We want to bid for the transport authorities' framework tender: rail and bus workshops that need a floor-standing six-axis robot arm to load machine tools and shift heavy parts. Count on 800 arms a year. It must carry 35 kg, with the load's centre up to 150 mm in front of the tool plate, and reach 1813 mm from the base's axis to the wrist centre; their cells are drawn round that figure. The base has to swing at least 300° in all. They want 180°/s or more on the three main axes and 300°/s on the wrist axes, and repeatability within 0.05 mm.

The arm goes onto plinths they already have, with M20 anchors on a 336 mm square, and takes their grippers to ISO 9409-1-63-4-M6. The wrist has to get through a 250 mm wide machine opening. Coolant flies about there, so IP65 for the wrist and IP54 for the rest. Total mass at most 320 kg, because of their lifting gear. Supply is three-phase 400 V, from a cabinet that is a separate job. If the mains drops, the arm must hold its load, and it must still know its position when power returns. The tender scores downtime, so their own fitters should be able to change a wrist in a morning without taking down the rest of the arm.

Works cost should stay near €15,000 without the cabinet, or we won't win on price. We're a foundry and machine shop: no die-casting machines, and only four trained fitters for final assembly. Motors and reducers we buy.

---

**What 35 kg at full stretch asks**

1. *Split of the reach.* The shoulder axis stands 200 mm ahead of the base axis, the lower arm is 800 mm long, and the forearm runs 799 mm along an axis offset by 150 mm: 200 + 800 + √(150² + 799²) = 1813 mm. The tool plate lies 133 mm beyond the wrist centre, so the load's centre is 283 mm from J5.

2. *Torques.* The payload weighs 343 N. Link weights are estimates.

| Axis | Needed at rest | Drive gives, continuous / peak |
|---|---|---|
| J2 | 343 × 1.896 = 650 N m, plus about 730 for the arm | 1400 / 3060 |
| J3 | 343 × 1.096 = 376 N m, plus about 150 | 580 / 1450 |
| J4, J5 | 343 × 0.283 = 97 N m, plus about 3 | 118 / 295 and 110 / 178 |
| J6 | only a load off its axis | 70 / 127, or 35 kg at 0.2 m |

J1 carries no weight and gets J2's drive. J2 at full stretch sits almost at its continuous rating. That stays open until the links are weighed; above 1400, J2 needs a stronger drive or lighter links.

3. *Speed.* J2's motor turns at 206/6 × 121 = 4154 rpm, against 4500 allowed. J5's turns at 330/6 × 100 = 5500 rpm, against its reducer's 5600.

4. *Holding.* Every motor has a spring brake. At J2 it holds 23 × 121 = 2780 N m, twice the need; J5, the tightest, holds 1.9 × 100 = 190 against 100.

**Where the drives sit**

5. *J3's motor stays at the elbow.* A parallel link would bring it down to the shoulder. Motor and reducer weigh about 12.5 kg, so that saves 12.5 × 9.81 × 0.8 = 98 N m, 7 % of J2's rating. It costs extra links and bearings, and restricts the elbow's travel.

6. *J1's motor stands on its axis, and the cables go round it.* A hollow reducer would pass the cables through the middle. The twelve leads have a section of 556 mm² and want a bore of about 37 mm. The motor would then move aside and need a gear pair. With a solid cycloidal reducer, J1 and J2 use the same types of motor, input gear and reducer, which serves the price. The shoulder offset follows: barrel radius 121 + half the motor 65 = 186 mm, so 200 leaves 14 mm.

7. *Both wrist motors lie across the fork.* Motors at the elbow would relieve J3 by about 3.8 × 9.81 × 0.64 = 24 N m, but need concentric shafts and more gears. Each 130 mm motor fits across the 152 mm fork and drives a belt under its own side cover. Width over the covers is 2 × (76 + 0.8 + 30) = 214 mm.

**Holding 0.05 mm at 1.8 m**

8. At full reach, 0.05 mm is under 6 seconds of arc at the base. So J1 to J4 have cycloidal reducers and J5 and J6 strain wave reducers, each with its own output bearing. J4's is hollow, with 27 × 69/31 = 60 to 1 in all.

9. *Iron up to the elbow, alloy beyond.* Base, turret and lower arm are ductile iron. An A356 lower arm of the same shape would save some 27 kg but bend over twice as far. Beyond the elbow weight matters more: a kilogram at the wrist centre costs J2 16 N m. Elbow, forearm, fork and wrist body are A356.

10. Spigots centre the main joints. Diamond pins key them without fighting the spigot, so a replacement reducer needs no reaming.

**Twelve leads for six joints**

11. In the base the leads lie in a rotary chain. Its outer edge runs at 181 mm radius, which sets the Ø398 drum. A window lets the chain out with the turret in place.

12. Eight leads go on through a Ø34.5 conduit to the elbow, and four pass the hollow J4. Their slack is coiled in the forearm: 200° over about 650 mm is 308° a metre, against the cable's 360.

13. A battery pack in the connector box keeps the absolute encoders' counts.

**A wrist that comes off**

14. The wrist is a bench-built unit on an Ø82 spigot with two pins. Eight M6 screws go in from outside through flutes in the forearm, which a rubber boot covers. At peak torque the joint sees an estimated 770 N m: 4 × 770/(8 × 0.102) = 3.8 kN on the worst screw, against 10 kN of preload.

**Where each axis ends**

15. Safety-rated limits and brakes end the travel. Hard stops on J1 to J3 lie 1.5 to 2° beyond.
   - J1 meets a soft steel pin: 3060/0.217 = 14.1 kN. At the top of the contact band, 51 mm above the socket, that is 335 MPa, just inside S355's yield of 345 at this diameter. A full-speed hit bends the pin, which is then renewed.
   - J2's block takes (3060 + 1400)/0.141 = 32 kN, and J3's 18 kN. Neither absorbs a full-speed run, so before release the braking distances must be worked out and the safety-rated limits made to trip that far ahead.

**How the pieces are made**

- *Housings, links, side covers and the shoulder motor plate:* sand castings, then milling or turning. At 800 a year, without die-casting machines, patterns and cores are the cheap way to hollow shapes. They ask for draft, 3 mm of stock on machined faces, and openings that carry the cores.
- *Other plates, turret lid, service cover, strap and shelf:* laser-cut sheet, bent where needed.
- *Battery board:* etched FR4.
- *Stop blocks:* C45 bar, sawn and milled.
- *Shafts, hubs, trunnion, sleeve, stop pin, core plugs, tool flange:* turned; bearing seats and seal tracks ground where they need it.
- *J4 gear pair:* 16MnCr5, hobbed and case hardened.
- *Gaskets and stop buffers:* cut on steel-rule dies. *Boot:* moulded NBR.
- *Bought:* motors, reducers, bearings, seals, drain valves, belts, mitre gears, chain, conduit, connectors and screws.

**Assembly**

1. Fit stop pin, chain shelf, grease pipe, drain valves and the drum's rubber lip in the base.
2. Build up the turret with its J1 and J2 drives, set it on the base and screw the J1 carrier from below.
3. Feed in the chain by the window and close it; fit the connector box. Cover, box, grease pipe and the chain bracket's screws get sealant.
4. Screw on the lower arm, then the elbow with its J3 drive.
5. Join forearm, J4 reducer, sleeve and gear on the bench, slide them into the elbow, and add the J4 motor and cable hood.
6. Build, grease and run the wrist on the bench, alongside steps 1 to 5 so that all four fitters have work, choosing the mitre gears' shims. Draw the leads through the conduit and the forearm, screw the wrist on, draw the boot over, plug in the motors and close the covers.
7. Grease the other drives, and set each zero with a pin gauge.

To change a wrist: side covers off, four plugs out, boot forward, eight screws. Its motors and encoders go with it, so J5 and J6 are then zeroed again with the pin gauge.

**Check against the brief**

- Payload 35 kg at 150 mm: met at rest on J1 and J4 to J6. J2 needs about 1380 of its 1400 N m at full stretch and J3 about 526 of its 580, and both rest on estimated weights, so they are to be summed again from weighed links and tested, also in a hot duty cycle.
- Reach: met, 1813 mm.
- Base swing: met, 340°.
- Speeds: met; 206, 206 and 238°/s, then 480, 330 and 407°/s.
- Repeatability: to be tested.
- Anchors and tool plate: met; four Ø22 holes on a 336 mm square, and four M6 on Ø63 with a Ø40 recess and a 6 mm pin hole.
- Wrist width: met, 214 mm.
- IP65 wrist: to be tested. IP54 body: to be tested. Its weak place is the drum, where the bare castings would leave a 4 mm gap under the turret for splashes and dust. So a rubber lip, glued to the drum's milled rim, runs in a greased track turned under the turret. It is squeezed by 1.5 mm; tolerances and tilt take an estimated 0.4, so 1.1 mm is left. Sealant closes the joints of the service cover and the connector box, the 0.5 mm round the grease pipe, and the chain bracket's screws. Rubber valves let condensate out through the drum's floor, and the turret drains through its sides.
- Mass: not shown yet. The design figure is 277 kg; the links add up to an estimated 294 kg with harness and grease, only 8 % under the 320 allowed, so the first arm gets weighed. Any excess must come off the iron castings.
- 400 V supply: met; all six motors are 400 V types, fed by the cabinet's drives.
- Holding the load: met by the brakes. Keeping position: met by the battery-backed encoders.
- Wrist change in a morning: to be tested.
- 800 a year with four fitters: not shown. Each would have to finish 200 arms a year, nearly one every working day, so the assembly steps have to be timed.
- Works cost: not costed; quotes and shop times have to be added up before the bid. Sand castings, the same type of drive on J1 and J2, and identical wrist motors and side covers serve it.

Trade-offs that remain:
- Beyond 82° of J3, with J4 turned, the wrist can meet the shoulder; the controller must bar that corner.
- Bending J5 also turns the flange, which J6's motor must correct.
- The trunnion holds by friction alone, an estimated 5 kN against 3.4.
- Some shrinkage is expected in the solid blend of the turret's nose, away from seats and threads. The blend must be cored out or chilled, and a first casting sectioned.

design.py (build123d, millimetres) builds the pieces and their assembly, and ends with product, the parts list, where each made piece names the folder of its shop programs. Its other words: bodies: what moves as one, the first standing still; joins: how the copies of a body hold; joints: a tree, each at 0 in the pose drawn; couples: gears, screws, belts and cables; cables: drawn only; order: each copy with the way it comes from, and how far; show: about six seconds of the product at work; stands: false if it is held, hung or bolted down; mounted: what a wall, door or bench holds; carries: the load of its use; yearly: how many are made in a year; spec: the ratings, loads, sizes and flows of such a product; drives: what moves each axis; tools: tool points with their payload. Part 1 of 5:

FILE: design.py
"""Six-axis industrial arm: 35 kg payload, 1813 mm reach, 277 kg."""
import cmath
import functools
import math
from typing import NamedTuple

from build123d import *


# ---------------------------------------------------------------- axes
SHOULDER_AHEAD, SHOULDER_HIGH = 200, 500  # J2 from J1 and from the floor
ARM_LENGTH = 800  # J2 to J3
FOREARM_OFFSET, FOREARM_LENGTH = 150, 799  # J3 to the J4 axis, and along it to the wrist centre
LEAN, WRIST_BEND = 30, 30
X, Y, Z = Vector(1, 0, 0), Vector(0, 1, 0), Vector(0, 0, 1)
FLOOR = Location()
ARM = Pos(-SHOULDER_AHEAD, 0, SHOULDER_HIGH) * Rot(0, LEAN, 0)
ELBOW = ARM * Pos(0, 0, ARM_LENGTH)
FORE = ELBOW * Pos(0, 0, FOREARM_OFFSET)
FORK = FORE * Pos(-FOREARM_LENGTH, 0, 0)
WRIST = FORK * Rot(0, -WRIST_BEND, 0)

STOCK = 3  # on cast faces that are machined
DRAFT = 1.5
SLOPE = math.tan(math.radians(DRAFT))
LEAD = 0.8  # lead-in of seats
FIT = 0.03  # comes off a spigot or shaft that slides into its seat
JOURNAL_PRESS, SEAT_PRESS = 0.01, 0.02  # for a bearing's ring that is pressed: goes on a steel journal (k5), comes off a light-alloy seat (N7)
GLUE_PLAY = 0.06  # comes off what is set in retaining compound
# A spigot or hub centres each joint, so its dowels are diamond pins: the head bears by two lands, along the bolt circle only, and takes up 0.07 either way in its distance from the axis.
# The round shank is turned to its place by hand and set in retaining compound, which holds it in warm light alloy too
DIAMOND_LAND, DIAMOND_WAIST = 0.2, 0.7  # shares of the diameter: the width of a land, and of the head between the lands
PITCH = {3: 0.5, 4: 0.7, 5: 0.8, 6: 1, 8: 1.25, 10: 1.5, 12: 1.75}
CLEAR = {3: 3.4, 4: 4.5, 5: 5.5, 6: 6.6, 8: 9, 10: 11, 12: 13.5}
ORING_SQUEEZE = 0.5  # 17 % of a 3 mm cord, 25 % of a 2 mm one
BONDED_SEALS, BONDED_T = {4: (4.6, 9), 5: (5.7, 10), 6: (6.7, 10), 8: (8.7, 13)}, 1  # under screws that pass from grease or a sealed room: bore, outside
HEAD = {3: (5.5, 2.5), 4: (7, 3), 5: (8.5, 4), 6: (10, 5), 8: (13, 6), 10: (16, 8), 12: (18, 10)}  # ISO 4762: head, key
WASHERS, LOCK_WASHER = {6: (6.4, 11, 1.6), 8: (8.4, 15, 1.6)}, (4.3, 8, 0.5)  # under heads that bear on light alloy; under earth screws: bore, outside, thickness
ZERO_HOLE = (4, 6)  # each axis has one in both its links, side by side at its zero, for a two-pin gauge


def facing(way, x=0, y=0, z=0):
    """The plane through x, y, z that looks along way."""
    return Plane((x, y, z), x_dir=Y if abs(way.X) > 0.9 else X, z_dir=way)


def back(plane, by=0):
    """The same plane, moved along its normal and seen from behind."""
    return Plane(plane.offset(by).origin, x_dir=plane.x_dir, z_dir=-plane.z_dir)


def at(plane, point, z=0):
    return Plane(plane.location * Pos(*point, z))


def ring(pcd, count, first=None):
    first = 180 / count if first is None else first
    return [polar(pcd / 2, first + k * 360 / count) for k in range(count)]


def polar(r, degrees):
    return r * math.cos(math.radians(degrees)), r * math.sin(math.radians(degrees))


def grid(xs, ys):
    return [(x, y) for x in xs for y in ys]


def shifted(points, by):
    return [(x + by[0], y + by[1]) for x, y in points]


class Bolts(NamedTuple):
    m: int
    pcd: float
    count: int
    first: float = None

    @property
    def points(self):
        return ring(self.pcd, self.count, self.first)


class Seat(NamedTuple):
    """A machined round face or bore, from top down to floor in its plane; cored: the hole that is there before."""
    name: str
    plane: Plane
    d: float
    top: float
    floor: float
    cored: float = 0
    fit: bool = False


class Pocket(NamedTuple):
    """A milled rectangle with round corners, from top down to floor in its plane."""
    name: str
    plane: Plane
    x: tuple
    y: tuple
    r: float
    top: float
    floor: float


class Holes(NamedTuple):
    """kind: drill, ream, sink (flat bottom), cone (ends in the drill's point) or tap (d and depth are the thread's); deep: of a tap's core hole, or of a drill's point."""
    name: str
    plane: Plane
    points: list
    kind: str
    d: float
    depth: float
    deep: float = 0
    pitch: float = 0

    @property
    def lead(self):
        return self.pitch or PITCH[self.d]

    @property
    def core(self):
        return round(self.d - self.lead + 0.001, 1)

    @property
    def core_depth(self):
        return self.deep or self.depth + 2.5 * self.lead


class Oring(NamedTuple):
    bore: float
    cord: float

    @property
    def room(self):
        """Its height when it is fitted."""
        return self.cord - ORING_SQUEEZE

    def groove(self, z):
        """In a shaft, about z: the floor's diameter, from, to."""
        half = round(0.67 * self.cord, 1)
        return self.bore, z - half, z + half


def oring_for(bore, cord):
    """The O-ring that seals a shaft in this bore."""
    return Oring(round(bore - 2 * (cord - ORING_SQUEEZE)), cord)


def faced(name, plane, d, cored=0):
    return Seat(name, plane, d, STOCK + 1, 0, cored)


def zero_hole(plane):
    return Holes("zero hole", plane.offset(1), [(0, 0)], "ream", ZERO_HOLE[0], ZERO_HOLE[1] + 1)


def radial(angle, r, z):
    """The plane that looks away from the z axis, at this angle, radius and height; its x points down."""
    return Plane(Rot(0, 0, angle) * Pos(r, 0, z) * Rot(0, 90, 0))


# ---------------------------------------------------------------- bought units
class Motor(NamedTuple):
    """AC servo motor: its face lies on z = 0, its shaft points to +z."""
    frame: float
    flange: float
    stator: float  # lengths behind the face: to the brake, the encoder and the end
    brake: float
    length: float
    cap: float
    pilot: tuple  # diameter, height
    bolts: Bolts
    shaft: tuple  # diameter, length, thread in its end
    key: tuple  # width, height, length, depth in the shaft
    power: Plane  # the mouths of its sockets; x is the way that the lead leaves
    signal: Plane


class Plug(NamedTuple):
    thread: float
    d: float
    high: float
    cable: float


POWER_PLUG, SIGNAL_PLUG = Plug(20, 26, 24, 10), Plug(17, 23, 20, 6)
WRIST_POWER_PLUG, WRIST_SIGNAL_PLUG = Plug(12, 15, 18, 8), Plug(12, 15, 18, 6)
PLUG_THREAD, PLUG_OUTLET = 5, 8  # length of the coupling thread, and of the cable outlet past the plug's body
MOTOR_130 = Motor(130, 12, 132, 172, 216, 84, (110, 5), Bolts(8, 145, 4), (24, 55, 8), (8, 7, 40, 4),
                  Plane((68, 22, -192), Z, X), Plane((94, -36, -192), Z, -Y))
MOTOR_100 = Motor(100, 10, 112, 152, 188, 92, (95, 3), Bolts(8, 115, 4), (19, 40, 6), (6, 6, 25, 3.5),
                  Plane((18, -52, -128), Z, -Y), Plane((-52, -20, -128), Z, -X))
MOTOR_80 = Motor(80, 8, 88, 124, 154, 76, (70, 3), Bolts(6, 90, 4), (19, 35, 6), (6, 6, 25, 3.5),
                 Plane((0, 42, -104), X, Y), Plane((42, 0, -136), Y, X))
MOTOR_60 = Motor(60, 7, 72, 98, 130, 26, (50, 3), Bolts(4, 70, 4), (14, 29, 5), (5, 5, 16, 3),
                 *(Plane((0, side * 22.4, -100), polar(1, side * 35), -Z) for side in (1, -1)))
SHAFT_SHOULDER = 1  # stands out of a motor's pilot
HUB_KEYWAY = {4: 1.8, 5: 2.3, 6: 2.8, 8: 3.3}  # DIN 6885, by the key's width
SMALL_KEY, PULLEY_KEY = (4, 4, 10, 2.5), (5, 5, 12, 3)


class Cycloid(NamedTuple):
    """Two-stage cycloidal reducer: the case's mounting face lies on z = 0, its output face at z = out."""
    flange: tuple  # diameter, thickness
    pilot: tuple  # diameter, length behind the flange
    front: float  # where the case ends
    carrier: float
    out: float
    case: Bolts
    output: Bolts
    dowel: tuple  # diameter, radius
    rear: float  # how far the carrier reaches behind the flange
    screw: float = 0  # length of the case's screws
    outlet: tuple = ()  # where the grease leaves through the carrier: radius, angle
    motor_gap: float = 0  # from the motor's face to z = 0
    seal: tuple = ()  # on the input gear
    pinion: float = 0
    draw: float = 0  # length of the screw that draws it onto the motor's shaft


BIG = Cycloid((232, 19), (176, 26), 36, 156, 42, Bolts(10, 196, 16), Bolts(12, 116, 12), (10, 35), 62, 40, (30, 30), 132, (40, 62, 7), 26, 80)
MID = Cycloid((170, 16), (122, 20), 30, 108, 36, Bolts(8, 140, 12), Bolts(10, 78, 8), (8, 22), 18, 35, (18, 180), 62, (30, 47, 7), 20, 30)
HOLLOW = Cycloid((152, 16), (118, 20), 38, 116, 45, Bolts(8, 134, 12), Bolts(8, 88, 8), (6, 44), 18)
CYCLOID_RATIO, HOLLOW_RATIO = 121, 27
SPIGOT = 4  # how deep a carrier sits in its link
PILOT_RINGS, PILOT_RING_AT = {unit: oring_for(unit.pilot[0], 3) for unit in (BIG, MID, HOLLOW)}, -9  # in a groove of each reducer's pilot
OUTLET_RING = Oring(10, 2)  # round the grease outlet, in a groove of the carrier's face
HOLLOW_BORE, HOLLOW_INPUT_D, HOLLOW_INPUT_END = 40, 72, -32
HOLLOW_INPUT_BOLTS, HOLLOW_INPUT_T, HOLLOW_SLEEVE = Bolts(4, 62, 6), 10, (54, 20)
HOLLOW_SCREW_SEAT = -14  # where the heads of the forearm's screws bear in the carrier
HOLLOW_NOSE, HOLLOW_RACE, HOLLOW_REAR = 140, (120, 28, 5), 106  # the case's nose holds a crossed roller bearing: its pitch circle, z and half width; the carrier behind it
HOLLOW_CASE_DOWEL = HOLLOW.case.points[1]  # has the place of one of the case's screws
HOLLOW_CASE_SCREWS = [p for p in HOLLOW.case.points if p != HOLLOW_CASE_DOWEL]

# Strain wave reducer, size 25, with crossed roller bearing: its back lies on z = 0
WAVE_FLANGE, WAVE_HOUSING, WAVE_OUTPUT = (107, 11), (88, 30), (76, 34)  # diameter, z of the front
WAVE_RECESS, WAVE_GENERATOR = (67, 3), (58, 8, 22)
WAVE_CASE, WAVE_THREADS, WAVE_OUT, WAVE_HUB = Bolts(4, 97, 8, 0), Bolts(4, 97, 8), Bolts(5, 63, 8), Bolts(4, 52, 4)
WAVE_BORE, WAVE_CUP_END, J5_RATIO, J6_RATIO = 12, 24, 100, 80
WAVE_CAP, BODY_CAP = (16, 4), (20, 4)  # close the way to the generator's screw, in the output and in the wrist body
WAVE_RING = Oring(78, 2)  # in a groove of its back
J5_CASE_DOWELS, J5_OUT_DOWELS = ring(WAVE_CASE.pcd, 2, 90), ring(WAVE_OUT.pcd, 2, 0)  # they carry J5's torque into the fork and into the wrist body
PULL_DOWEL, SHORT_DOWEL, PULL_THREAD = (6, 24, 10), (6, 14, 7), 4  # diameter, length, length of the head; the thread to draw the first by

BEARING_6002, BEARING_J4, BEARING_J5 = (15, 32, 9), (50, 65, 7), (60, 78, 10)
SEAL_J4, SEAL_J5, SEAL_CROSS = (35, 52, 7), (60, 80, 8), (19, 27, 6)
BELT_PITCH, BELT_WIDTH, BELT_LAND, BELT_BACK = 5, 15, 0.57, 1.17  # HTD 5M
BELT_TOOTH = [(0.58, 1.94), (1.07, 1.61), (1.44, 0.97), (1.8, 0)]
PULLEY_TEETH, BELT_TEETH = 20, {"J5": 72, "J6": 97}
PULLEY_HUB, PULLEY_FLANGE, PULLEY_RECESS, PULLEY_LENGTH = (20, 10), 1.5, 27, 30
DRIVEN_START, DRIVEN_HUB = 9, 3  # a driven pulley begins so much further out than the motor's, with a short hub and no flanges
PULLEY_WASHER, PINION_WASHER, MITRE_WASHER, GENERATOR_WASHER = (5.5, 20, 2), (6.6, 28, 3), (5.5, 15, 2), (4.5, 15, 2)  # bore, outside, thickness
MITRE_MODULE, MITRE_TEETH, MITRE_FACE, MITRE_D, MITRE_BORE = 1.5, 20, 7, 31.4, 12
MITRE_FRONT, MITRE_BACK = 12, 38  # from the apex: the gear's front, and its shaft's bearing
MITRE_SHIM = (12, 18, 1)  # between the two: chosen from 0.5 to 1.5 thick, by tenths, to set the teeth's contact and backlash
WAVE_SPRING = (26.4, 31.6, 0.4, 1.6)  # bore, outside, strip, fitted height; free 3
GREASE_PLUG, GREASE_WAY = (14, 10, 1.5), 6  # DIN 906: thread, length, pitch; the way drilled behind it
CONDUIT_D = 34.5  # nominal width 29: its eight leads fill 53 % of its bore
FITTING_THREAD, FITTING_BORE, FITTING_D, FITTING_HEX, FITTING_NUT, FITTING_BEND = (32, 1.5, 8), 27, 44, (38, 6), 18, 40  # its thread, pitch and length; flats and height; the elbow's radius
FITTING_CLAMP = 12  # length of the insert in its thread, which grips the leads: power and encoder of J3 and J4, then of J5 and J6
ELBOW_LEADS = [((-0.4, 7.8), 10), ((-8.5, 4.8), 6), ((8.2, 3.2), 8), ((-9.6, -1.8), 6)]
WRIST_LEADS = [((7, -5.3), 8), ((0.3, -9.5), 6), ((-1, -1.9), 8), ((-6.2, -7.5), 6)]
GROMMET_D, GROMMET_HOLES = 25, [((4.5, 0), POWER_PLUG.cable), ((-6, 0), SIGNAL_PLUG.cable)]
CLIP_REACH, CLIP_T = 30, 2.5  # from a conduit clip's screw to the conduit; its band

# The controller's safety-rated limits and the brakes end each range; the hard stops of J1 to J3 lie a little beyond
J1_RANGE, J2_RANGE, J3_RANGE, OVERRUN = 170, (-100, 155), (-160, 86), 1.5
# J2 and J3: a cast lug presses a rubber buffer back into its pocket, and then bears on the steel block, which two hollow dowels key to its link.
# They hold the drive's peak torque with the loaded arm's weight, 32 and 18 kN, and an overrun at teaching speed
STOP, STOP_CORNER, STOP_HOLES, STOP_SEAT, STOP_SCREW = (40, 42, 30), 3, [(0, -10), (0, 10)], 19, 45  # wide, long, high; where the screws' heads bear, and their length
STOP_DOWEL, BUFFER, BUFFER_POCKET, BUFFER_AT = (10.5, 16, 12), (18, 7), (22, 5), 17  # bore, outside, length; diameter, thickness; diameter, depth; height on the block
STOP_HALF, STOP_BOSS = STOP[0] / 2, 42  # depth of the metal under a block
STOP_CUTS = [Holes("screw heads", facing(Z, z=STOP[2]), STOP_HOLES, "sink", 17, STOP[2] - STOP_SEAT), Holes("screws", facing(Z, z=STOP_SEAT), STOP_HOLES, "drill", CLEAR[10], STOP_SEAT + 1)]
STOP_DOWEL_SEATS = [Seat("hollow dowel's seat", at(facing(-Z), p), STOP_DOWEL[1], 0, -STOP_DOWEL[2] / 2 - 1, fit=True) for p in STOP_HOLES]
STOP_POCKETS = [Holes("buffer's pocket", facing(side * X, side * STOP_HALF, 0, BUFFER_AT), [(0, 0)], "sink", *BUFFER_POCKET) for side in (1, -1)]


def stop_holes(plane):
    return [Holes("stop screws", plane, STOP_HOLES, "tap", 10, STOP_SCREW - STOP_SEAT + 2.5),
            Holes("hollow dowels", plane, STOP_HOLES, "ream", STOP_DOWEL[1], STOP_DOWEL[2] / 2, STOP_DOWEL[2] / 2 + 0.3 * STOP_DOWEL[1])]


def grease_port(plane, deep):
    d, length, pitch = GREASE_PLUG
    return [Holes("grease way", plane, [(0, 0)], "cone", GREASE_WAY, deep), Holes("grease port", plane, [(0, 0)], "tap", d, length + 3, 0, pitch)]


# ---------------------------------------------------------------- base
FOOT, FOOT_HIGH, FOOT_PAD, FOOT_RELIEF = 400, 22, 100, 3
ANCHORS = grid((-168, 168), (-168, 168))  # for M20
DRUM_R, DRUM_HIGH, DRUM_WALL = 199, 193, 11
DRUM_RIM = DRUM_HIGH - STOCK  # milled, for a rubber lip that runs in a track under the turret
DRUM_SEAL = [(186, 0), (194, 0), (194, 3), (190, 5), (194, 10), (192, 10), (187, 5), (186, 4)]  # r, z from the rim, as fitted; free, the lip stands 1.5 higher
BASE_FLOOR, PEDESTAL_R, PEDESTAL_WALL, DECK = 17, 94, 14, 22
J1_FACE = 186  # the turret's face for the J1 reducer
DECK_TOP = J1_FACE - BIG.out
NECK_END, NECK_WIDE, NECK_TOP, NECK_WINDOW = 236, 156, 141, (124, 92)
BOX_MIDDLE, BOX_SIZE, BOX_DEEP, BOX_WALL = 74, (260, 136), 89, 5
BOX_SCREWS = grid((-66, 66), (-52, 52))
PLATE_SCREWS = grid((-121, 0, 121), (-59, 59))
PLATE_T, GASKET_T, GASKET_GAP = 5, 1, 0.8
BOX_GASKET_T, BOX_GASKET_GAP = 2, 1.6  # free and squeezed, as the 1 mm gaskets above

# J1's stop is a pin of soft steel in the neck. It holds the drive's peak torque, 14 kN, within its yield; a hit at full speed and reach, 1600 J,
# bends it by some 50 degrees at 46 kN, which the turret's lug and the socket bear, and it is renewed
PIN_D, PIN_AT, PIN_DEEP, PIN_TOP, PIN_RING = 28, 217, 46, 204, (20, 32, 12)  # the ring on its tip: bore, outside, height
PIN_SEAT, PIN_SCREW = Seat("stop pin's socket", facing(Z, PIN_AT, 0, NECK_TOP), PIN_D, 0, -PIN_DEEP, fit=True), (8, 16)
PIN_SCREW_AT = facing(Y, PIN_AT, PIN_D / 2 + PIN_SCREW[1], NECK_TOP - 11)  # the top of the set screw that holds it

# The J1 harness lies in a rotary cable chain: along the floor, up a rolling bend, and back under the turret, over a shelf.
# It goes in and comes out by a window in the drum, with the turret in place
CHAIN, CHAIN_ROOM, CHAIN_R, CHAIN_ANGLE = (62, 30), (54, 23), (145, 150), 45  # wide, high: outside and inside; radii of its ends, on the floor and under the turret, and their angle
CHAIN_BEND, CHAIN_LAYERS = 144, {9.5: (10, 10, 10, 8, 8), 21.5: (6, 6, 6, 6, 6, 6, 8)}  # the bend's angle at J1 = 0; the leads' diameters by their height in a bracket, with a separator between
CHAIN_TOP, BRACKET_LONG, BRACKET_PLATE, BRACKET_HOLES = 188, 18, (58, 44, 7), grid((-22, 22), (-15, 15))
FIXED_END = Plane(Rot(0, 0, CHAIN_ANGLE) * Pos(CHAIN_R[0], 0, BASE_FLOOR))
ANCHOR_PAD, ANCHOR_PLATE, ANCHOR_HOLES = radial(CHAIN_ANGLE, 103, 59), (20, 36, 4), [(0, -10), (0, 10)]  # the fixed end is screwed to the pedestal, facing the window
SERVICE, SERVICE_WINDOW, SERVICE_COVER, SERVICE_T = radial(CHAIN_ANGLE, DRUM_R + 2, 95), (102, 126), (138, 162), 3  # high, wide
SERVICE_SCREWS = grid((-60, 60), (-72, 0, 72))
SHELF_TOP, SHELF_T, SHELF_R, SHELF_SPAN, SHELF_RIBS, RIB_T = CHAIN_TOP - CHAIN[1] - 6, 3, (120, 181), (-86, -28), (-74, -44), 14
SHELF_LIP, SHELF_LIP_ANGLE, SHELF_BEND = 18, 20, 3  # both its ends are bent down, as ramps
SHELF_SEAT, SHELF_SCREWS = facing(Z, z=SHELF_TOP - SHELF_T), [polar(r, a) for r, a in grid((138, 166), SHELF_RIBS)]
BASE_EARTH = facing(Z, 125, -20, BASE_FLOOR + 3)
J1_OUTLET_Z, PIPE = 132, (18, 100)  # the J1 grease leaves through the deck, and by a pipe through the drum: its diameter and length
J1_OUTLET_ANGLE, MARK_ANGLE = -30, 152
J1_OUTLET = radial(J1_OUTLET_ANGLE, PEDESTAL_R + 1, J1_OUTLET_Z)
J1 = facing(-Z, z=J1_FACE)
J1_CARRIER = Plane(J1.location * Rot(0, 0, BIG.outlet[1] - J1_OUTLET_ANGLE))
BOX = facing(X, NECK_END, 0, BOX_MIDDLE)
PLATE = BOX.offset(BOX_DEEP + BOX_GASKET_GAP)
BASE_DRAINS = Holes("drain holes", facing(-Z, z=FOOT_RELIEF), ring(284, 4, 0), "drill", 8.5, 18)
DRAIN_VALVE = (BASE_DRAINS.d, 10)  # let condensate out, and keep dust and splashes from the drum
BASE_UNDER = [
    *(Pocket("foot", facing(-Z), (x - 60, x + 60), (y - 60, y + 60), 0, STOCK + 1, 0) for x, y in grid((-150, 150), (-150, 150))),
    Holes("seats of the J1 carrier screws", facing(-Z, z=DECK_TOP - DECK - STOCK), BIG.output.points, "sink", 22, STOCK),
    Holes("anchor holes", facing(-Z), ANCHORS, "drill", 22, FOOT_HIGH + 2),
    Holes("foot dowels", facing(-Z), [(-185, 120), (-185, -120)], "ream", 10, FOOT_HIGH + 2)]
BASE_TOP = [
    faced("rim for the drum's seal", facing(Z, z=DRUM_RIM), 2 * DRUM_R, 2 * (DRUM_R - DRUM_WALL - 4)),
    Seat("J1 carrier seat", facing(Z, z=DECK_TOP + SPIGOT), BIG.carrier, 0, -SPIGOT, fit=True),
    Holes("J1 carrier screws", back(J1, BIG.out), BIG.output.points, "drill", CLEAR[BIG.output.m], DECK + 2),
    Holes("J1 dowel", back(J1_CARRIER, BIG.out), [(BIG.dowel[1], 0)], "ream", BIG.dowel[0], 12),
    Holes("grease outlet", back(J1_CARRIER, BIG.out), [polar(*BIG.outlet)], "drill", GREASE_WAY, DECK_TOP - J1_OUTLET_Z + 3, DECK_TOP - J1_OUTLET_Z + 4.1),
    Holes("anchor seats", facing(Z, z=FOOT_HIGH), ANCHORS, "sink", 40, 2),
    Holes("seats of the shelf", SHELF_SEAT.offset(STOCK + 1), SHELF_SCREWS, "sink", 16, STOCK + 1),
    Holes("earth seat", BASE_EARTH.offset(STOCK), [(0, 0)], "sink", 16, STOCK)]
BASE_BACK = [Holes("box screws", BOX, BOX_SCREWS, "tap", 6, 14), zero_hole(radial(MARK_ANGLE, DRUM_R - 3, DRUM_HIGH - 12)),
             Holes("way to the set screw", facing(Y, PIN_AT, NECK_WIDE / 2 + 2, PIN_SCREW_AT.origin.Z), [(0, 0)], "cone", CLEAR[8], NECK_WIDE / 2 + 2 - PIN_SCREW_AT.origin.Y),
             Holes("set screw", PIN_SCREW_AT, [(0, 0)], "tap", PIN_SCREW[0], PIN_SCREW[1] + 3), Holes("service cover", SERVICE, SERVICE_SCREWS, "tap", 5, 10.5),
             Holes("way for the grease pipe", radial(J1_OUTLET_ANGLE, DRUM_R, J1_OUTLET_Z), [(0, 0)], "drill", PIPE[0] + 1, 20), *grease_port(J1_OUTLET, PEDESTAL_R - BIG.outlet[0] + 2),
             Holes("chain anchor", ANCHOR_PAD, ANCHOR_HOLES, "tap", 5, 13.5), Holes("shelf", SHELF_SEAT, SHELF_SCREWS, "tap", 4, 11), Holes("earth", BASE_EARTH, [(0, 0)], "tap", 4, 9)]
SHELF_SINK = 9.4  # for M4 countersunk heads, which lie just under the face
BOX_RIM = [
    Pocket("rim", facing(Z, z=BOX_DEEP), (-140, 140), (-78, 78), 0, STOCK + 1, 0),
    Holes("plate screws", facing(Z, z=BOX_DEEP), PLATE_SCREWS, "tap", 5, 12)]
GLAND_M, GLAND_AT = 32, {"Encoder gland": (-44, -20), "Power gland": (0, -20), "Wrist power gland": (44, -20)}  # in the box's back
GLANDS = list(GLAND_AT.values())
GLAND_HOLES = {"Encoder gland": [*zip(ring(19, 7, -90), (4, *[6] * 6))], "Power gland": [(p, 10) for p in ring(14, 3, 30)], "Wrist power gland": [(p, 8) for p in ring(14, 3, 30)]}  # in their seals: place, diameter
GLAND_PITCH, GLAND_LENGTH, GLAND_SEAL = 1.5, 26, (7, 22)  # the rubber seal lies between these heights
BOX_BACK = [Holes("neck screws", facing(-Z), [(x, -y) for x, y in BOX_SCREWS], "drill", CLEAR[6], BOX_WALL + 3),
            Holes("cable glands", facing(-Z), [(x, -y) for x, y in GLANDS], "tap", GLAND_M, BOX_WALL + 4, BOX_WALL + 7, GLAND_PITCH)]
SOCKET_AT, SOCKET_SIZE, SOCKET_CUTOUT = [(-62, -20), (62, -20)], (112, 44, 54), (84, 35)  # heavy-duty housing, size 16B
SOCKET_SCREWS = grid((-51.5, 51.5), (-16, 16))
SOCKET_FLANGE, SOCKET_INSERT = 4, 14  # the insert stands out behind the plate
BOARD_AT, BOARD_SIZE, BOARD_T = (-62, 22), (90, 36), 1.6
BOARD_HOLES = grid((-40, 40), (-13, 13))
BATTERY_AT, BATTERY_SIZE, STRAP_T, STRAP_WIDE, STRAP_HOLES = (62, 22), (54, 30, 15), 1, 20, [(-41, 0), (41, 0)]
BATTERY_PAD = (40, 24, 12)  # foam, squeezed to 8
EARTH_AT, TERMINAL_T, EARTH_WIRE = (100, -10), 0.8, 4
BOX_BOSS, BOX_PAD = facing(Z, z=13), facing(Z, z=BOX_WALL + 1)  # inside the box: tops of the blind bosses, and of the pads for neck screws and glands
BOX_THREADS = [Holes("board screws", BOX_BOSS, shifted(BOARD_HOLES, BOARD_AT), "tap", 3, 6), Holes("battery strap and earth", BOX_BOSS, [*shifted(STRAP_HOLES, BATTERY_AT), EARTH_AT], "tap", 4, 8.5)]
BOX_SPOTS = [Holes("tops of the bosses", BOX_BOSS.offset(2), [p for holes in BOX_THREADS for p in holes.points], "sink", 14, 2), Holes("pads", BOX_PAD.offset(2), BOX_SCREWS, "sink", 14, 2)]
GLAND_PADS = [Seat("pad for a gland", facing(Z, *p, BOX_PAD.origin.Z), GLAND_M + 11, 2.5, 0) for p in GLANDS]
GLAND_TOP = BOX_PAD.origin.Z + GASKET_GAP + GLAND_LENGTH

# ---------------------------------------------------------------- turret
TURRET_LOW, TURRET_FLOOR, TURRET_WALL, TURRET_RIM = 197, 210, 12, 298
RIM_KNEE, RIM_SLOPE = -28, 0.45  # the rim rises toward the shoulder from here
NOSE = [(TURRET_LOW, -150), (235, -184), (280, -220), (330, -251), (380, -280), (432, -303)]  # z, x of the front
NOSE_CORNER, NOSE_BLEND = 26, [(-281, 384), (-311, 453), (-280, 466), (-254, 396)]
BARREL_R, BARREL_NEAR, BARREL_FAR = 121, -33, 77
WELL_R, WELL_INSIDE, WELL_CUT, WELL_SLOPE = 100, 90, 378, 0.95
HUB_R, WEB_T, ARM_SWEEP = 116, 14, 172
J1_MOTOR_FACE = J1_FACE + BIG.motor_gap
WELL_FLOOR = J1_MOTOR_FACE - 3
TAIL_END, TAIL_LOW, TAIL_HALF, TAIL_WALL, TAIL_RAKE, LID_T = 281, 214, 72, 8, 15, 2
LID_SCREWS = [*grid((110,), (-61, 61)), *grid((266,), (-59, 59))]
LID_GASKET_T, LID_GAP, LID_LEDGE = 4, 2.6, 110  # foam, free and squeezed; it lies on the box's rim and on a ledge round the well
LID_GROMMETS, TAIL_FITTING = [(142, 38), (131, 0)], facing(Y, 232, TAIL_HALF, 258)
PAD_X, PAD_Z, PAD_FACE, PAD_WIDE = 45, (235, 285), 216, 28
LUG_R, LUG_Z, LUG_WIDE, LUG_BLEND = (203, 225), (178, 292), 32, 32  # the J1 stop's lug, and half the width of the blend at its root
MARK_Z, MARK_OUT = (208, 246), 210  # of two pads that lie opposite; one has the J1 zero hole
MOVING_END = Plane(Rot(0, 0, CHAIN_ANGLE) * Pos(CHAIN_R[1], 0, CHAIN_TOP) * Rot(180, 0, 0))
BRACKET_SEAT = Pocket("seat of the chain's bracket", MOVING_END.offset(-BRACKET_PLATE[2]), (-31, 32), (-30, 30), 0, STOCK + 1, 0)
J2 = facing(Y, -SHOULDER_AHEAD, BARREL_FAR, SHOULDER_HIGH)
J2_PLATE_D, J2_PLATE_T, J2_PLATE_SUNK, J2_PLATE_BOLTS, J2_PLATE_SPIGOT = 212, 16, 20, Bolts(8, 194, 8), 10
J2_PLATE_RING_AT = -5  # an O-ring in its spigot
J2_PLATE = facing(-Y, -SHOULDER_AHEAD, BARREL_NEAR + J2_PLATE_SUNK, SHOULDER_HIGH)
J2_PAD, J2_PAD_HIGH = 136, BIG.motor_gap - (BARREL_FAR - BARREL_NEAR) + J2_PLATE_SUNK
J2_STOP_R, J2_STOP_ANGLE = 141, 152.5  # from straight up, backward
J2_STOP = Plane(J2.location * Rot(0, 0, J2_STOP_ANGLE) * Pos(0, -J2_STOP_R))
STOP_GUSSET, STOP_GUSSET_AT = (30, 66), (-120, BARREL_FAR, 398)  # carries the boss under the block straight up into the barrel
MOTOR_SCREW = 25  # length, at J1 to J3
CORED = 2 * STOCK + 2  # by how much a cored bore is smaller


def motor_seat(plane, motor, reducer):
    """Pilot, seal seat and threads for a motor that is in line with its reducer."""
    d, high = motor.pilot
    shaft, seal_d, seal_w = reducer.seal
    return [Seat("motor pilot", plane, d, 0, -high - 1, fit=True), Seat("seal seat", plane, seal_d, -high - 1, -high - 3 - seal_w, fit=True),
            Seat("way for the input gear", plane, shaft + 8, -high - 3 - seal_w, -29), Holes("motor screws", plane, motor.bolts.points, "tap", motor.bolts.m, MOTOR_SCREW - motor.flange + 1.5)]


def case_seat(plane, reducer, face_d):
    """Face, pilot bore and threads for a cycloidal reducer's case."""
    d, deep = reducer.pilot
    return [faced("reducer face", plane, face_d, d - CORED), Seat("reducer pilot", plane, d, 0, -deep - 2, d - CORED, True),
            Holes("reducer screws", plane, reducer.case.points, "tap", reducer.case.m, reducer.screw - reducer.flange[1] + 2)]


def clamp_holes(near, far, points, d, deep, far_deep=0):
    """Holes right through a drum, outside its seals and sunk for the heads, by which it is held down for machining."""
    length = (near.origin - far.origin).length
    heads = [Holes("room for the clamps' heads", p, [(x, way * y) for x, y in points], "cone", d, depth) for p, way, depth in ((far, 1, far_deep), (near, -1, deep)) if depth]
    return [*heads, Holes("clamping holes", far.offset(-far_deep), points, "drill", 6.8, length - far_deep - deep)]


J1_MOTOR = facing(Z, z=J1_MOTOR_FACE)
J1_PORTS = [facing(Z, 0, y, WELL_FLOOR) for y in (76, -76)]  # to fill and to vent; J1 to J3 let the old grease out through their carriers
J2_PORTS = [Plane(Pos(-SHOULDER_AHEAD, 5, SHOULDER_HIGH) * Rot(0, angle, 0) * Pos(0, 0, BARREL_R)) for angle in (-60, 60)]
TURRET_DRAINS = [Holes("drain holes", facing(side * Y, y=side * DRUM_R, z=TURRET_FLOOR + 4), [(-15, 0), (15, 0)], "drill", 8.5, 16) for side in (1, -1)]  # outward, along the floor
SEAL_TRACK = [(185, TURRET_LOW - 1), (195, TURRET_LOW - 1), (195, TURRET_LOW + STOCK), (185, TURRET_LOW + STOCK)]  # r, z; the drum's seal runs in it, and a drip edge stays outside
TURRET_CLAMPS = clamp_holes(back(J2, BARREL_NEAR - BARREL_FAR), J2.offset(STOCK), ring(BIG.case.pcd, 4), 17, 32, 12)
TURRET_UNDER = case_seat(J1, BIG, 2 * HUB_R + 8)
TURRET_TOP = [faced("J1 motor face", J1_MOTOR, 2 * WELL_INSIDE - 3), *motor_seat(J1_MOTOR, MOTOR_130, BIG),
              Holes("lid screws", facing(Z, z=TURRET_RIM), LID_SCREWS, "tap", 5, 12)]
TURRET_FAR = [*case_seat(J2, BIG, 2 * BARREL_R + 4), faced("stop seat", J2_STOP, 68),
              Holes("conduit thread", TAIL_FITTING, [(0, 0)], "tap", FITTING_THREAD[0], TAIL_WALL + 3, TAIL_WALL + 7, FITTING_THREAD[1])]
TURRET_NEAR = [Seat("motor plate recess", J2_PLATE, J2_PLATE_D + 2, J2_PLATE_SUNK + 1, 0, BIG.pilot[0] - CORED),
               Seat("motor plate pilot", J2_PLATE, BIG.pilot[0], 0, -J2_PLATE_SPIGOT - 2, BIG.pilot[0] - CORED, True),
               Holes("motor plate screws", J2_PLATE, J2_PLATE_BOLTS.points, "tap", J2_PLATE_BOLTS.m, 15)]
TURRET_JIG = [*(Holes("lifting pads", facing(side * Y, y=side * PAD_FACE, z=sum(PAD_Z) / 2), grid((-PAD_X, PAD_X), [z - sum(PAD_Z) / 2 for z in PAD_Z]), "tap", 10, 20) for side in (1, -1)),
              *(hole for ports, deep in ((J1_PORTS, 36), (J2_PORTS, 42)) for port in ports for hole in grease_port(port, deep)),
              Holes("chain bracket", BRACKET_SEAT.plane, BRACKET_HOLES, "drill", CLEAR[4], TURRET_FLOOR - BRACKET_SEAT.plane.origin.Z + 2), *stop_holes(J2_STOP),
              zero_hole(radial(MARK_ANGLE, MARK_OUT, MARK_Z[0] + 10)), zero_hole(facing(-X, -SHOULDER_AHEAD - BARREL_R, BARREL_FAR - 10, SHOULDER_HIGH))]
J2_PLATE_MOTOR = facing(Z, z=J2_PAD_HIGH)
J2_PLATE_SEATS = motor_seat(J2_PLATE_MOTOR, MOTOR_130, BIG)
J2_PLATE_HOLES = Holes("plate screws", facing(-Z), J2_PLATE_BOLTS.points, "drill", CLEAR[J2_PLATE_BOLTS.m], J2_PLATE_T + 2)
J2_PLATE_HEADS = Holes("screw heads", facing(Z, z=J2_PLATE_T), J2_PLATE_BOLTS.points, "sink", 14, 8)
J2_DRAIN = facing(Z, 0, -77, J2_PLATE_T + 6)  # on a boss under the motor

# ---------------------------------------------------------------- lower arm: z along it, from J2
ARM_INNER, ARM_WALL, ARM_EDGE = 122, 10, (12, 16)  # y of the inner face; radii of the inner and outer edges
ARM_HUB_R, ARM_TIP_R, ARM_WAIST = 116, 85, (72, 215)
ARM_OUTER = [(-130, 156), (0, 178), (90, 216), (200, 245), (400, 246), (600, 232), (720, 206), (800, 182), (900, 166)]  # z, y of the outer face
ARM_RECESS_R, ARM_HUB_WALL = (94, 68), (22, 20)  # round the screws at J2 and J3
ARM_PLUGS, PLUG_D, PLUG_SUNK, PLUG_T = (232, 572), 46, 5, 5
MARK_RECESS = [(-34, 188), (54, 183), (40, 140), (-20, 136)]
ARM_PAD, ARM_BOSS = 116, 104  # y of the pads near J2 and of the boss near J3
J3_FACE, J3_STOP_R = 70, 108
ARM_LUG_R, ARM_LUG_T, ARM_LUG_END, ARM_LUG_ANGLE = (120, 152), 40, 84, 39  # the J2 stop's lugs: radii, thickness, y of their ends; angle of the pads under them
SKIRT_BORES, SKIRT_DEEP = (216, 157), 12  # milled, 2 clear of the heads of the reducers' screws
ARM_J2, ARM_J3 = facing(-Y, y=BARREL_FAR + BIG.out), facing(-Y, y=J3_FACE + MID.out, z=ARM_LENGTH)
ARM_LUG_PADS = [polar(J2_STOP_R, 90 + side * ARM_LUG_ANGLE) for side in (1, -1)]
J3_STOP = facing(-Y, y=ARM_BOSS, z=ARM_LENGTH - J3_STOP_R)
CLIP_FACES = [facing(Y, y=y, z=z) for y, z in zip((251, 239), ARM_PLUGS)]
TIP_BOSS, TIP_PAD_ANGLE = facing(Y, -65, 209, 746), 147  # beside J3, with a screw for the user's own hoses; a pad on the arm's rim
ARM_DRAINS = [Holes("drain holes", plane.offset(SPIGOT), ring(unit.carrier + 15, 2, 0), "drill", 6.8, wall + 12) for plane, unit, wall in zip((ARM_J2, ARM_J3), (BIG, MID), ARM_HUB_WALL)]
ARM_INSIDE = [*(Seat("carrier seat", plane, unit.carrier, SPIGOT, 0, fit=True) for plane, unit in ((ARM_J2, BIG), (ARM_J3, MID))),
              *(Seat("core plug seat", facing(-Y, y=ARM_INNER, z=z), PLUG_D, 0, -PLUG_SUNK - PLUG_T, PLUG_D - 6, True) for z in ARM_PLUGS)]
SKIRT_RIMS = [plane.offset(unit.out - unit.flange[1] - 2) for plane, unit in ((ARM_J2, BIG), (ARM_J3, MID))]
ARM_SKIRTS = [seat for rim, bore, r in zip(SKIRT_RIMS, SKIRT_BORES, (ARM_HUB_R, ARM_TIP_R))
              for seat in (faced("rim of a skirt", rim, 2 * r + 1, bore - 2 * STOCK), Seat("bore of a skirt", rim, bore, 0, -SKIRT_DEEP, bore - 2 * STOCK))]
ARM_STOP_SEAT = Pocket("stop seat", J3_STOP, (-31, 31), (-33, STOP[1] / 2 + 1), 5, STOCK + 1, 0)
ARM_OUTLETS = [back(at(plane, polar(*unit.outlet)), -wall) for plane, unit, wall in zip((ARM_J2, ARM_J3), (BIG, MID), ARM_HUB_WALL)]  # for the old grease
ARM_OUTSIDE = [faced("face under the screws", back(plane, -wall), unit.output.pcd + 24, unit.output.pcd - 22) for plane, unit, wall in zip((ARM_J2, ARM_J3), (BIG, MID), ARM_HUB_WALL)]
ARM_JIG = [*(hole for plane, unit, wall in zip((ARM_J2, ARM_J3), (BIG, MID), ARM_HUB_WALL) for hole in (
    Holes("carrier screws", plane, unit.output.points, "drill", CLEAR[unit.output.m], wall + 2), Holes("dowel", plane, [(unit.dowel[1], 0)], "ream", unit.dowel[0], 12))),
    *stop_holes(J3_STOP), *(hole for port, wall in zip(ARM_OUTLETS, ARM_HUB_WALL) for hole in grease_port(port, wall + 1)),
    zero_hole(facing(-X, 1.5 - ARM_HUB_R, ARM_INNER - 2)), zero_hole(facing(X, ARM_TIP_R - 1.5, ARM_INNER - 12, ARM_LENGTH)),
    *(Holes("conduit clip", plane, [(0, 0)], "tap", 8, 16, 28) for plane in CLIP_FACES), Holes("equipment thread", TIP_BOSS, [(0, 0)], "tap", 8, 16.5)]

# ---------------------------------------------------------------- elbow: from J3, the forearm toward -x
ELBOW_R, ELBOW_RECESS, ELBOW_WALL = 92, 156, 24
J4_R, J4_FRONT, J4_BACK, J4_CHAMBER = 80, -192, -80, (112, -116)  # the chamber's diameter and end
ELBOW_WEB = [(-80, 0), (-110, 80), (-110, 150), (-86, 150), (-86, 94), (10, 86)]
ELBOW_NECK = [(-20, -90, 1), (15, -105, 6), (50, -123, 19), (80, -146, 37), (105, -173, 55), (128, -187, 68)]  # z, x of the front, reach toward the motors
ELBOW_POCKET, ELBOW_POCKET_DEEP = [(-120, 62), (-142, 88), (-58, 84), (-78, 62)], 41  # lightens the neck from the arm's side
ELBOW_LUG_R, ELBOW_LUG_T, ELBOW_LUG_OUT, ELBOW_LUG_BACK = (90, 119), 40, 26, (40, 28)  # the J3 stop's lugs: radii, thickness; how far they reach before and behind the reducer's face
ELBOW_ROOT_R, ELBOW_ROOT_FLARE, ELBOW_ROOT_BLEND, ELBOW_LUG_FOOT = 113, 22, 6, 3.5  # their roots pass under the hood, and spread to both sides on the drum; the fillet round each prong
ELBOW_LUGS = [(-90 - end - math.copysign(OVERRUN, end), -math.copysign(1, end)) for end in J3_RANGE]  # angle and side, seen from the motor
CROWN_RIB = (28, 97, 54)  # wide, up to, back to: holds the way to one of the J4 reducer's screws
ELBOW_HAUNCH, ELBOW_COVES, ELBOW_COVE_SUNK = (-30, 40, 98), (16, 10), 1.5  # where the web meets the J4 barrel: back to, from, up to; radii on top and at the motors' side, which ends in the neck's draft
MODULE, PINION_TEETH, GEAR_TEETH, BACKLASH = 1.5, 31, 69, 0.1
J4_OFFSET = MODULE * (PINION_TEETH + GEAR_TEETH) / 2
J4_PAD, J4_PAD_T, PINION_BOSS, PINION_ROOM = 84, 22, (32, -158), (55, -152)
MARK = (12, 18, 85)  # pads for the J4 zero holes, on elbow and forearm: long, high, out to
TOP_PAD, TOP_PAD_AT, TOP_HOLES = (60, 76), (-128, 82), grid((-20, 20), (-30, 30))  # for the user's equipment: its threads lie between the J4 reducer's screws
J3 = facing(Y, y=J3_FACE)
J3_MOTOR = back(J3, -MID.motor_gap)
J4 = facing(-X, J4_FRONT, 0, FOREARM_OFFSET)
J4_REAR = facing(X, J4_BACK, 0, FOREARM_OFFSET)
J4_MOTOR = facing(X, J4_BACK, -J4_OFFSET, FOREARM_OFFSET)
# The eleven screws of the J4 reducer go in from behind: eight in the open, one through a way in the J3 drum, two short ones in the pinion's room
J4_OPEN, J4_BURIED, J4_SHORT = ([polar(HOLLOW.case.pcd / 2, a) for a in angles] for angles in ((-135, -105, -15, 15, 45, 75, 105, 135), (-75,), (165, -165)))
J4_SCREW_SEAT, J4_SHORT_SEAT = 18, J4_BACK - PINION_ROOM[1] + 5  # how deep their heads bear
J4_BEARING_AT, J4_BEARING_FLOAT = -106, 1  # x of its rear side; it is pressed onto the gear, which the reducer locates, and floats in its seat
J4_PORTS = [facing(Vector(0, *polar(1, 150)), x, y, FOREARM_OFFSET + z) for x, y, z in ((-129, -72, 47), (-103, -76, 51))]  # into the gear's room, and from behind its bearing
J3_PORTS = [Plane(Pos(0, 40, 0) * Rot(0, angle, 0) * Pos(0, 0, ELBOW_R + 0.5)) for angle in (60, 120)]
J4_MOTOR_RING = Oring(64, 3)  # under the motor's pilot
J4_PILOT_DEEP = MOTOR_80.pilot[1] + J4_MOTOR_RING.room
HOOD_Y, HOOD_HALF, HOOD_DEEP, HOOD_WALL, HOOD_CORNER = (-30, 55), 31, 90, 4, 8  # it stands inside the circle of the reducer's screws
HOOD_SCREWS = grid((-22, 47), (-24, 24))
HOOD_FITTING, HOOD_SPOT = Plane((HOOD_Y[1], 0, 50), -Z, X), 3  # the fitting's face is sunk so far
HOOD_GROMMET, HOOD_GROMMET_D, LEADS_ASIDE = (9, 0), 32, (3, -6)  # the four leads of each half of the fitting's insert lie so far above its middle
HOOD_GROMMET_HOLES = [((up - LEADS_ASIDE[0], across), d) for (across, up), d in ELBOW_LEADS]
ELBOW_CLAMPS = [*(Holes("J4 reducer screws", J4.offset(STOCK), [(x, -y) for x, y in points], "drill", CLEAR[8], J4_BACK - J4_FRONT + STOCK - seat + 2)
                  for points, seat in ((J4_BURIED, J4_SCREW_SEAT), (J4_SHORT, J4_SHORT_SEAT))),
                *clamp_holes(facing(-Y), J3.offset(STOCK), [polar(MID.case.pcd / 2, a) for a in (0, 60, 180, 240)], 14, 16),
                Holes("J4 reducer screws", J4.offset(STOCK), [(x, -y) for x, y in J4_OPEN], "drill", CLEAR[8], J4_BACK - J4_FRONT + 2 * STOCK + 1)]
ELBOW_FAR = case_seat(J3, MID, 2 * ELBOW_LUG_R[0] - 4)
ELBOW_NEAR = [Seat("motor recess", J3_MOTOR, ELBOW_RECESS, J3_FACE - MID.motor_gap + 1, 0), *motor_seat(J3_MOTOR, MOTOR_100, MID)]
ELBOW_FRONT = [*case_seat(J4, HOLLOW, 2 * J4_R + 24)[:2],
               Seat("gear bearing seat", J4, BEARING_J4[1], J4_FRONT - J4_CHAMBER[1], J4_FRONT - J4_BEARING_AT - J4_BEARING_FLOAT, 44, True),
               Holes("dowel", J4, [HOLLOW_CASE_DOWEL], "ream", HOLLOW.dowel[0], 10)]
ELBOW_REAR = [Pocket("J4 motor face", J4_MOTOR, (-56, 45), (-56, 56), 10, STOCK + 1, 0),
              Pocket("hood seat", J4_REAR, (HOOD_Y[0] - 12, HOOD_Y[1] + 6), (-HOOD_HALF - 2.5, HOOD_HALF + 6), 10, STOCK + 1, 0),
              Seat("motor pilot", J4_MOTOR, MOTOR_80.pilot[0], 0, -J4_PILOT_DEEP, fit=True),
              Seat("room for the pinion", J4_MOTOR, PINION_ROOM[0], -J4_PILOT_DEEP, PINION_ROOM[1] - J4_BACK),
              Seat("sleeve seal seat", J4_REAR, SEAL_J4[1], 0, -SEAL_J4[2] - 1, 44, True),
              Holes("motor screws", J4_MOTOR, MOTOR_80.bolts.points, "tap", MOTOR_80.bolts.m, 14),
              Holes("heads of the short screws", J4_REAR.offset(PINION_ROOM[1] - J4_BACK), J4_SHORT, "sink", 14, J4_SHORT_SEAT - J4_BACK + PINION_ROOM[1]),
              Holes("way to the buried screw", facing(X, CROWN_RIB[2] + 1, 0, FOREARM_OFFSET), J4_BURIED, "sink", 16, CROWN_RIB[2] + 1 - J4_BACK + J4_SCREW_SEAT),
              Holes("heads of the reducer screws", J4_REAR.offset(STOCK), J4_OPEN, "sink", 16, J4_SCREW_SEAT + STOCK)]
ELBOW_MARK = Plane((J4_FRONT + MARK[0] / 2 + 1, -MARK[2], FOREARM_OFFSET), X, -Y)
ELBOW_JIG = [Holes("hood screws", J4_REAR, HOOD_SCREWS, "tap", 5, 12), Holes("equipment threads", facing(Z, TOP_PAD_AT[0], 0, FOREARM_OFFSET + TOP_PAD_AT[1]), TOP_HOLES, "tap", 8, 16),
             *grease_port(J4_PORTS[0], 33), *grease_port(J4_PORTS[1], 73), *(hole for port in J3_PORTS for hole in grease_port(port, 38)),
             zero_hole(ELBOW_MARK), zero_hole(facing(X, ELBOW_R, J3_FACE - 12))]
HOOD_RIM = [Pocket("rim", facing(-Z), (HOOD_Y[0] - 8, HOOD_Y[1] + 8), (-HOOD_HALF - 8, HOOD_HALF + 8), 0, STOCK + 1, 0),
            Holes("screws", facing(-Z), HOOD_SCREWS, "drill", CLEAR[5], HOOD_DEEP / 2 + 1)]
HOOD_TOP = [Holes("screws", facing(Z, z=HOOD_DEEP), HOOD_SCREWS, "drill", CLEAR[5], HOOD_DEEP / 2 + 1),
            Holes("grommet", facing(Z, z=HOOD_DEEP), [HOOD_GROMMET], "drill", HOOD_GROMMET_D, HOOD_WALL + 2)]

HOOD_SIDE = [Seat("face for the fitting", HOOD_FITTING, FITTING_D + 2, 2, -HOOD_SPOT),
             Holes("conduit thread", HOOD_FITTING.offset(-HOOD_SPOT), [(0, 0)], "tap", FITTING_THREAD[0], 11, 15, FITTING_THREAD[1])]

# J4 gears and cable sleeve, along the J4 reducer's z
GEAR_FACE, GEAR_HUB_D = (-68, -52), 80
GEAR_END = J4_FRONT - J4_BEARING_AT
PINION_HUB_D, PINION_Z, PINION_END = 30, 43, 61  # from the motor's face
SLEEVE_D, SLEEVE_BORE, SLEEVE_FLANGE, SLEEVE_END = SEAL_J4[0], 29, (52, 3), J4_FRONT - J4_BACK
SLEEVE_RING, SLEEVE_RING_AT = oring_for(SLEEVE_D + 1, 2), HOLLOW.out - 5.5  # in the carrier's bore
SLEEVE_FLARE = (1.2, 5)  # both mouths open out for the leads: by, over

# ---------------------------------------------------------------- forearm: z along it, as on the J4 reducer
FOREARM_ROOT, FOREARM_FLANGE, FOREARM_WALL = 18, 24, 7
# The wrist is a unit of its own: it sits on a spigot and two dowels, and its screws go in from outside, through flutes in the forearm's cone, which a rubber boot covers
FORK_BACK, FORK_SPIGOT, FORK_BOLTS, FORK_BORE, COLLAR_R, COLLAR_T = 293, (82, 12), Bolts(6, 102, 8), 60, 57, 12
FOREARM_END = FOREARM_LENGTH + J4_FRONT - FORK_BACK
FOREARM_FACE, FOREARM_TIP, FORK_SCREW_SEAT = facing(Z, z=FOREARM_END), facing(Z, z=FOREARM_END + FORK_SPIGOT[1]), facing(-Z, z=FOREARM_END - COLLAR_T)
FLUTE_D, FLUTE_FLOOR, FLUTE_LENGTH = 40, 45.2, 42
FLUTES = Holes("flutes for the screws", FORK_SCREW_SEAT.offset(FLUTE_LENGTH), ring(2 * FLUTE_FLOOR + FLUTE_D, FORK_BOLTS.count), "sink", FLUTE_D, FLUTE_LENGTH)
FORK_DOWELS, FORK_RING, FORK_RING_AT = ring(FORK_BOLTS.pcd, 2, 0), oring_for(FORK_SPIGOT[0], 2), FOREARM_END + FORK_SPIGOT[1] / 2
CABLE_SEAL, CABLE_SEAL_AT = (64, 12), (5.5, 20)  # shuts the wrist off from the forearm, and clamps the leads where they stop twisting; they lie so far to each side, and up or down
COIL_R, COIL_TURNS = 27, 2  # of the slack that those leads have in the forearm
CABLE_SEAL_HOLES = [Holes("leads", facing(Z, z=CABLE_SEAL[1]), grid((-CABLE_SEAL_AT[0], CABLE_SEAL_AT[0]), (way * CABLE_SEAL_AT[1],)), "drill", plug.cable, CABLE_SEAL[1])
                    for way, plug in ((-1, WRIST_POWER_PLUG), (1, WRIST_SIGNAL_PLUG))]
FOREARM_ROWS = [(FOREARM_ROOT, 74.5), (66, 74), (146, 46), (264, 45), (FOREARM_END - COLLAR_T - 2, COLLAR_R), (FOREARM_END, COLLAR_R)]
BOOT_WALL, BOOT_GRIP, BOOT_CUFF, BOOT_BAND = 1.5, 0.5, 8, 21  # it is moulded smaller than the tube and the collar, on which it lies for these lengths
BOOT_REBATE, BOOT_PLAY = (1.5, 2.5), 0.3  # deep and wide, on the collar's edge: the boot's barbed lip hooks into it, and the cone holds it the other way
FOREARM_BOSSES, FOREARM_BOSS_HIGH = (146, 238), 68
FOREARM_MARK = radial(180, MARK[2], FOREARM_ROOT + MARK[0] / 2 + 1)
FOREARM_HOLES = [Holes("carrier screws", facing(-Z, z=HOLLOW.out), HOLLOW.output.points, "tap", HOLLOW.output.m, 22), zero_hole(FOREARM_MARK),
                 Holes("dowel", facing(-Z, z=HOLLOW.out), [(HOLLOW.dowel[1], 0)], "ream", HOLLOW.dowel[0], 10),
                 Holes("equipment threads", facing(-Y, y=-FOREARM_BOSS_HIGH), [(0, z) for z in FOREARM_BOSSES], "tap", 8, 10)]
FOREARM_COLLAR = [Holes("wrist screws", FOREARM_FACE, FORK_BOLTS.points, "drill", CLEAR[FORK_BOLTS.m], COLLAR_T + 1), Holes("wrist dowels", FOREARM_FACE, FORK_DOWELS, "ream", 6, 11.5)]

# ---------------------------------------------------------------- wrist fork: from the wrist centre, x toward the elbow
CHEEK_R, CHEEK_IN, CHEEK_OUT, FORK_WALL = 60, 62, 76, 6
FAR_CHEEK_IN = 60.5  # the near cheek has the J5 reducer's flange on it
FORK_END, FORK_HALF, FORK_CORNER, NECK_R = 230, 54, 30, 53
NECK_FLARE, NECK_BORE = (206, 246), FORK_SPIGOT[0] - CORED  # between these x the neck swells into the collar; the leads pass its bore with their plugs on
SLOT_END, SCOOP_R, J5_RANGE = 86, 56.5, 130
FORK_FAIRING = [(NECK_FLARE[0], 75, 52.5), (NECK_FLARE[1], 56.5, 55.5)]  # x, half its width and height
WRIST_MOTOR_FACE, WRIST_PLATE_T, LEDGE = 64, 5, 52
J5_MOTOR_AT, J6_MOTOR_AT = ((teeth - PULLEY_TEETH) * BELT_PITCH / 2 for teeth in BELT_TEETH.values())  # where the belts are tight
WINDOW, FORK_ROOM = ((98, 225), 32), (96.5, 226.5)  # the milled windows and the cored room leave each motor its 1.5 of travel both ways
PLATE_EARS, PLATE_SLOTS = (36, 90), grid((-10, 10), (-39, 39))
COVER_DEEP, COVER_WALL, COVER_EDGE, COVER_RAKE, COVER_CORNER, COVER_SEAT = 30, 3.5, 12, 13, 44, 22
COVER_SCREWS = [(-54, 0), *grid((40,), (-52, 52)), *grid((161,), (-48, 48))]
DIMPLE_AT, DIMPLE_D = 198, 34
TRUNNION_FLANGE, TRUNNION_BOLTS, TRUNNION_JACKS = (92, 3), Bolts(5, 80, 8, 0), Bolts(4, 80, 2, 112.5)  # the J6 belt runs between the screws' heads
TRUNNION_SCREW = 12  # their length
TRUNNION_RING, TRUNNION_RING_AT, TRUNNION_PLAY = oring_for(WAVE_RECESS[0], 2), 68, 0.2  # the play lets it find the reducer's axis
J5, J5_SCREW_SEAT = facing(Y, y=-CHEEK_IN), 5.5
SIDES = {side: facing(side * Y, y=side * CHEEK_OUT) for side in (-1, 1)}
FORK_SIDES = {side: [
    Pocket("cover face", plane, (-CHEEK_R - 5, FORK_END + 5), (-CHEEK_R - 5, CHEEK_R + 5), 0, STOCK + 1, 0),
    Pocket("window", plane, WINDOW[0], (-WINDOW[1], WINDOW[1]), 6, 0, LEDGE - 1 - CHEEK_OUT),
    Pocket("way for the other motor's plugs", plane, tuple(sorted((other, other + side * 24))), (-38, 38), 6, 0, LEDGE - 1 - CHEEK_OUT),
    Pocket("seat of the motor plate", plane, (at - 20, at + 20), (-47, 47), 6, 0, WRIST_MOTOR_FACE - CHEEK_OUT),
    Seat("J5 bore", plane, WAVE_RECESS[0], 0, CHEEK_IN - CHEEK_OUT - STOCK - 1, fit=True),
    Holes("motor plate screws", plane.offset(WRIST_MOTOR_FACE - CHEEK_OUT), [(at + x, y) for x, y in PLATE_SLOTS], "tap", 4, 9),
    Holes("cover screws", plane, COVER_SCREWS, "tap", 4, 9),
    *([Holes("reducer screws", plane, WAVE_THREADS.points, "drill", CLEAR[4], 19), Holes("their heads", plane, WAVE_THREADS.points, "sink", 10, J5_SCREW_SEAT),
       Holes("dowels", plane, J5_CASE_DOWELS, "ream", PULL_DOWEL[0], CHEEK_OUT - CHEEK_IN + 1)] if side < 0
      else [Holes("trunnion screws", plane, TRUNNION_BOLTS.points, "tap", TRUNNION_BOLTS.m, TRUNNION_SCREW - TRUNNION_FLANGE[1] + 1.5)]),
] for (side, plane), at, other in zip(SIDES.items(), (J5_MOTOR_AT, J6_MOTOR_AT), (J6_MOTOR_AT, J5_MOTOR_AT))}
FORK_REAR_FACE = facing(X, FORK_BACK)
FORK_REAR = [faced("collar face", FORK_REAR_FACE, 2 * COLLAR_R + 6, NECK_BORE), Seat("forearm pilot", FORK_REAR_FACE, FORK_SPIGOT[0], 0, -FORK_SPIGOT[1] - 1, NECK_BORE, True),
             Holes("forearm screws", FORK_REAR_FACE, FORK_BOLTS.points, "tap", FORK_BOLTS.m, 18.5), Holes("dowels", FORK_REAR_FACE, FORK_DOWELS, "ream", 6, 10)]
J5_SEAT = Seat("J5 reducer face", J5, WAVE_FLANGE[0] + 4, 6, 0)  # finished through the bore, with it
J5_SEAT_SUNK = 0.4  # in the rough face round it
FORK_FRONT = [Pocket(name, facing(-X), y, (-75, 75), 10, CHEEK_R + 1, -J5_SEAT.d / 2)
              for name, y in (("near cheek", (J5_SEAT_SUNK - CHEEK_IN, 20 + J5_SEAT_SUNK - CHEEK_IN)), ("far cheek", (FAR_CHEEK_IN - 20, FAR_CHEEK_IN)))]
FORK_ZERO = zero_hole(facing(Z, 0, 68, CHEEK_R))
COVER_RIM = [Pocket("rim", facing(-Z), (-CHEEK_R - 5, FORK_END + 5), (-CHEEK_R - 5, CHEEK_R + 5), 0, STOCK + 1, 0),
             Holes("screws", facing(-Z), COVER_SCREWS, "drill", CLEAR[4], COVER_DEEP + 2)]
COVER_TOP = [Holes("screw heads", facing(Z, z=COVER_DEEP), COVER_SCREWS, "sink", 8, COVER_DEEP - COVER_SEAT)]

# ---------------------------------------------------------------- wrist body: from the wrist centre, the flange toward -x
BODY_R, BODY_NEAR, BODY_FAR, BODY_WALL = 54, -50, 58, 11
NOSE_R, NOSE_COLLAR, NOSE_GROOVE, J6_FACE = 49, (55, 66), 81, -88
BODY_ROOM, BODY_POCKET, BODY_GRIP = 72, 92, 5
J5_OUT = WAVE_OUTPUT[1] - CHEEK_IN
J6 = facing(-X, J6_FACE)
HUB_LENGTH, J5_HUB_LENGTH, HUB_LIP, HUB_SEAT = 9, 17, 26, -4  # of the input hubs, behind their reducers; z where their screws bear
J6_BEARING_AT = MITRE_BACK + BEARING_6002[2]
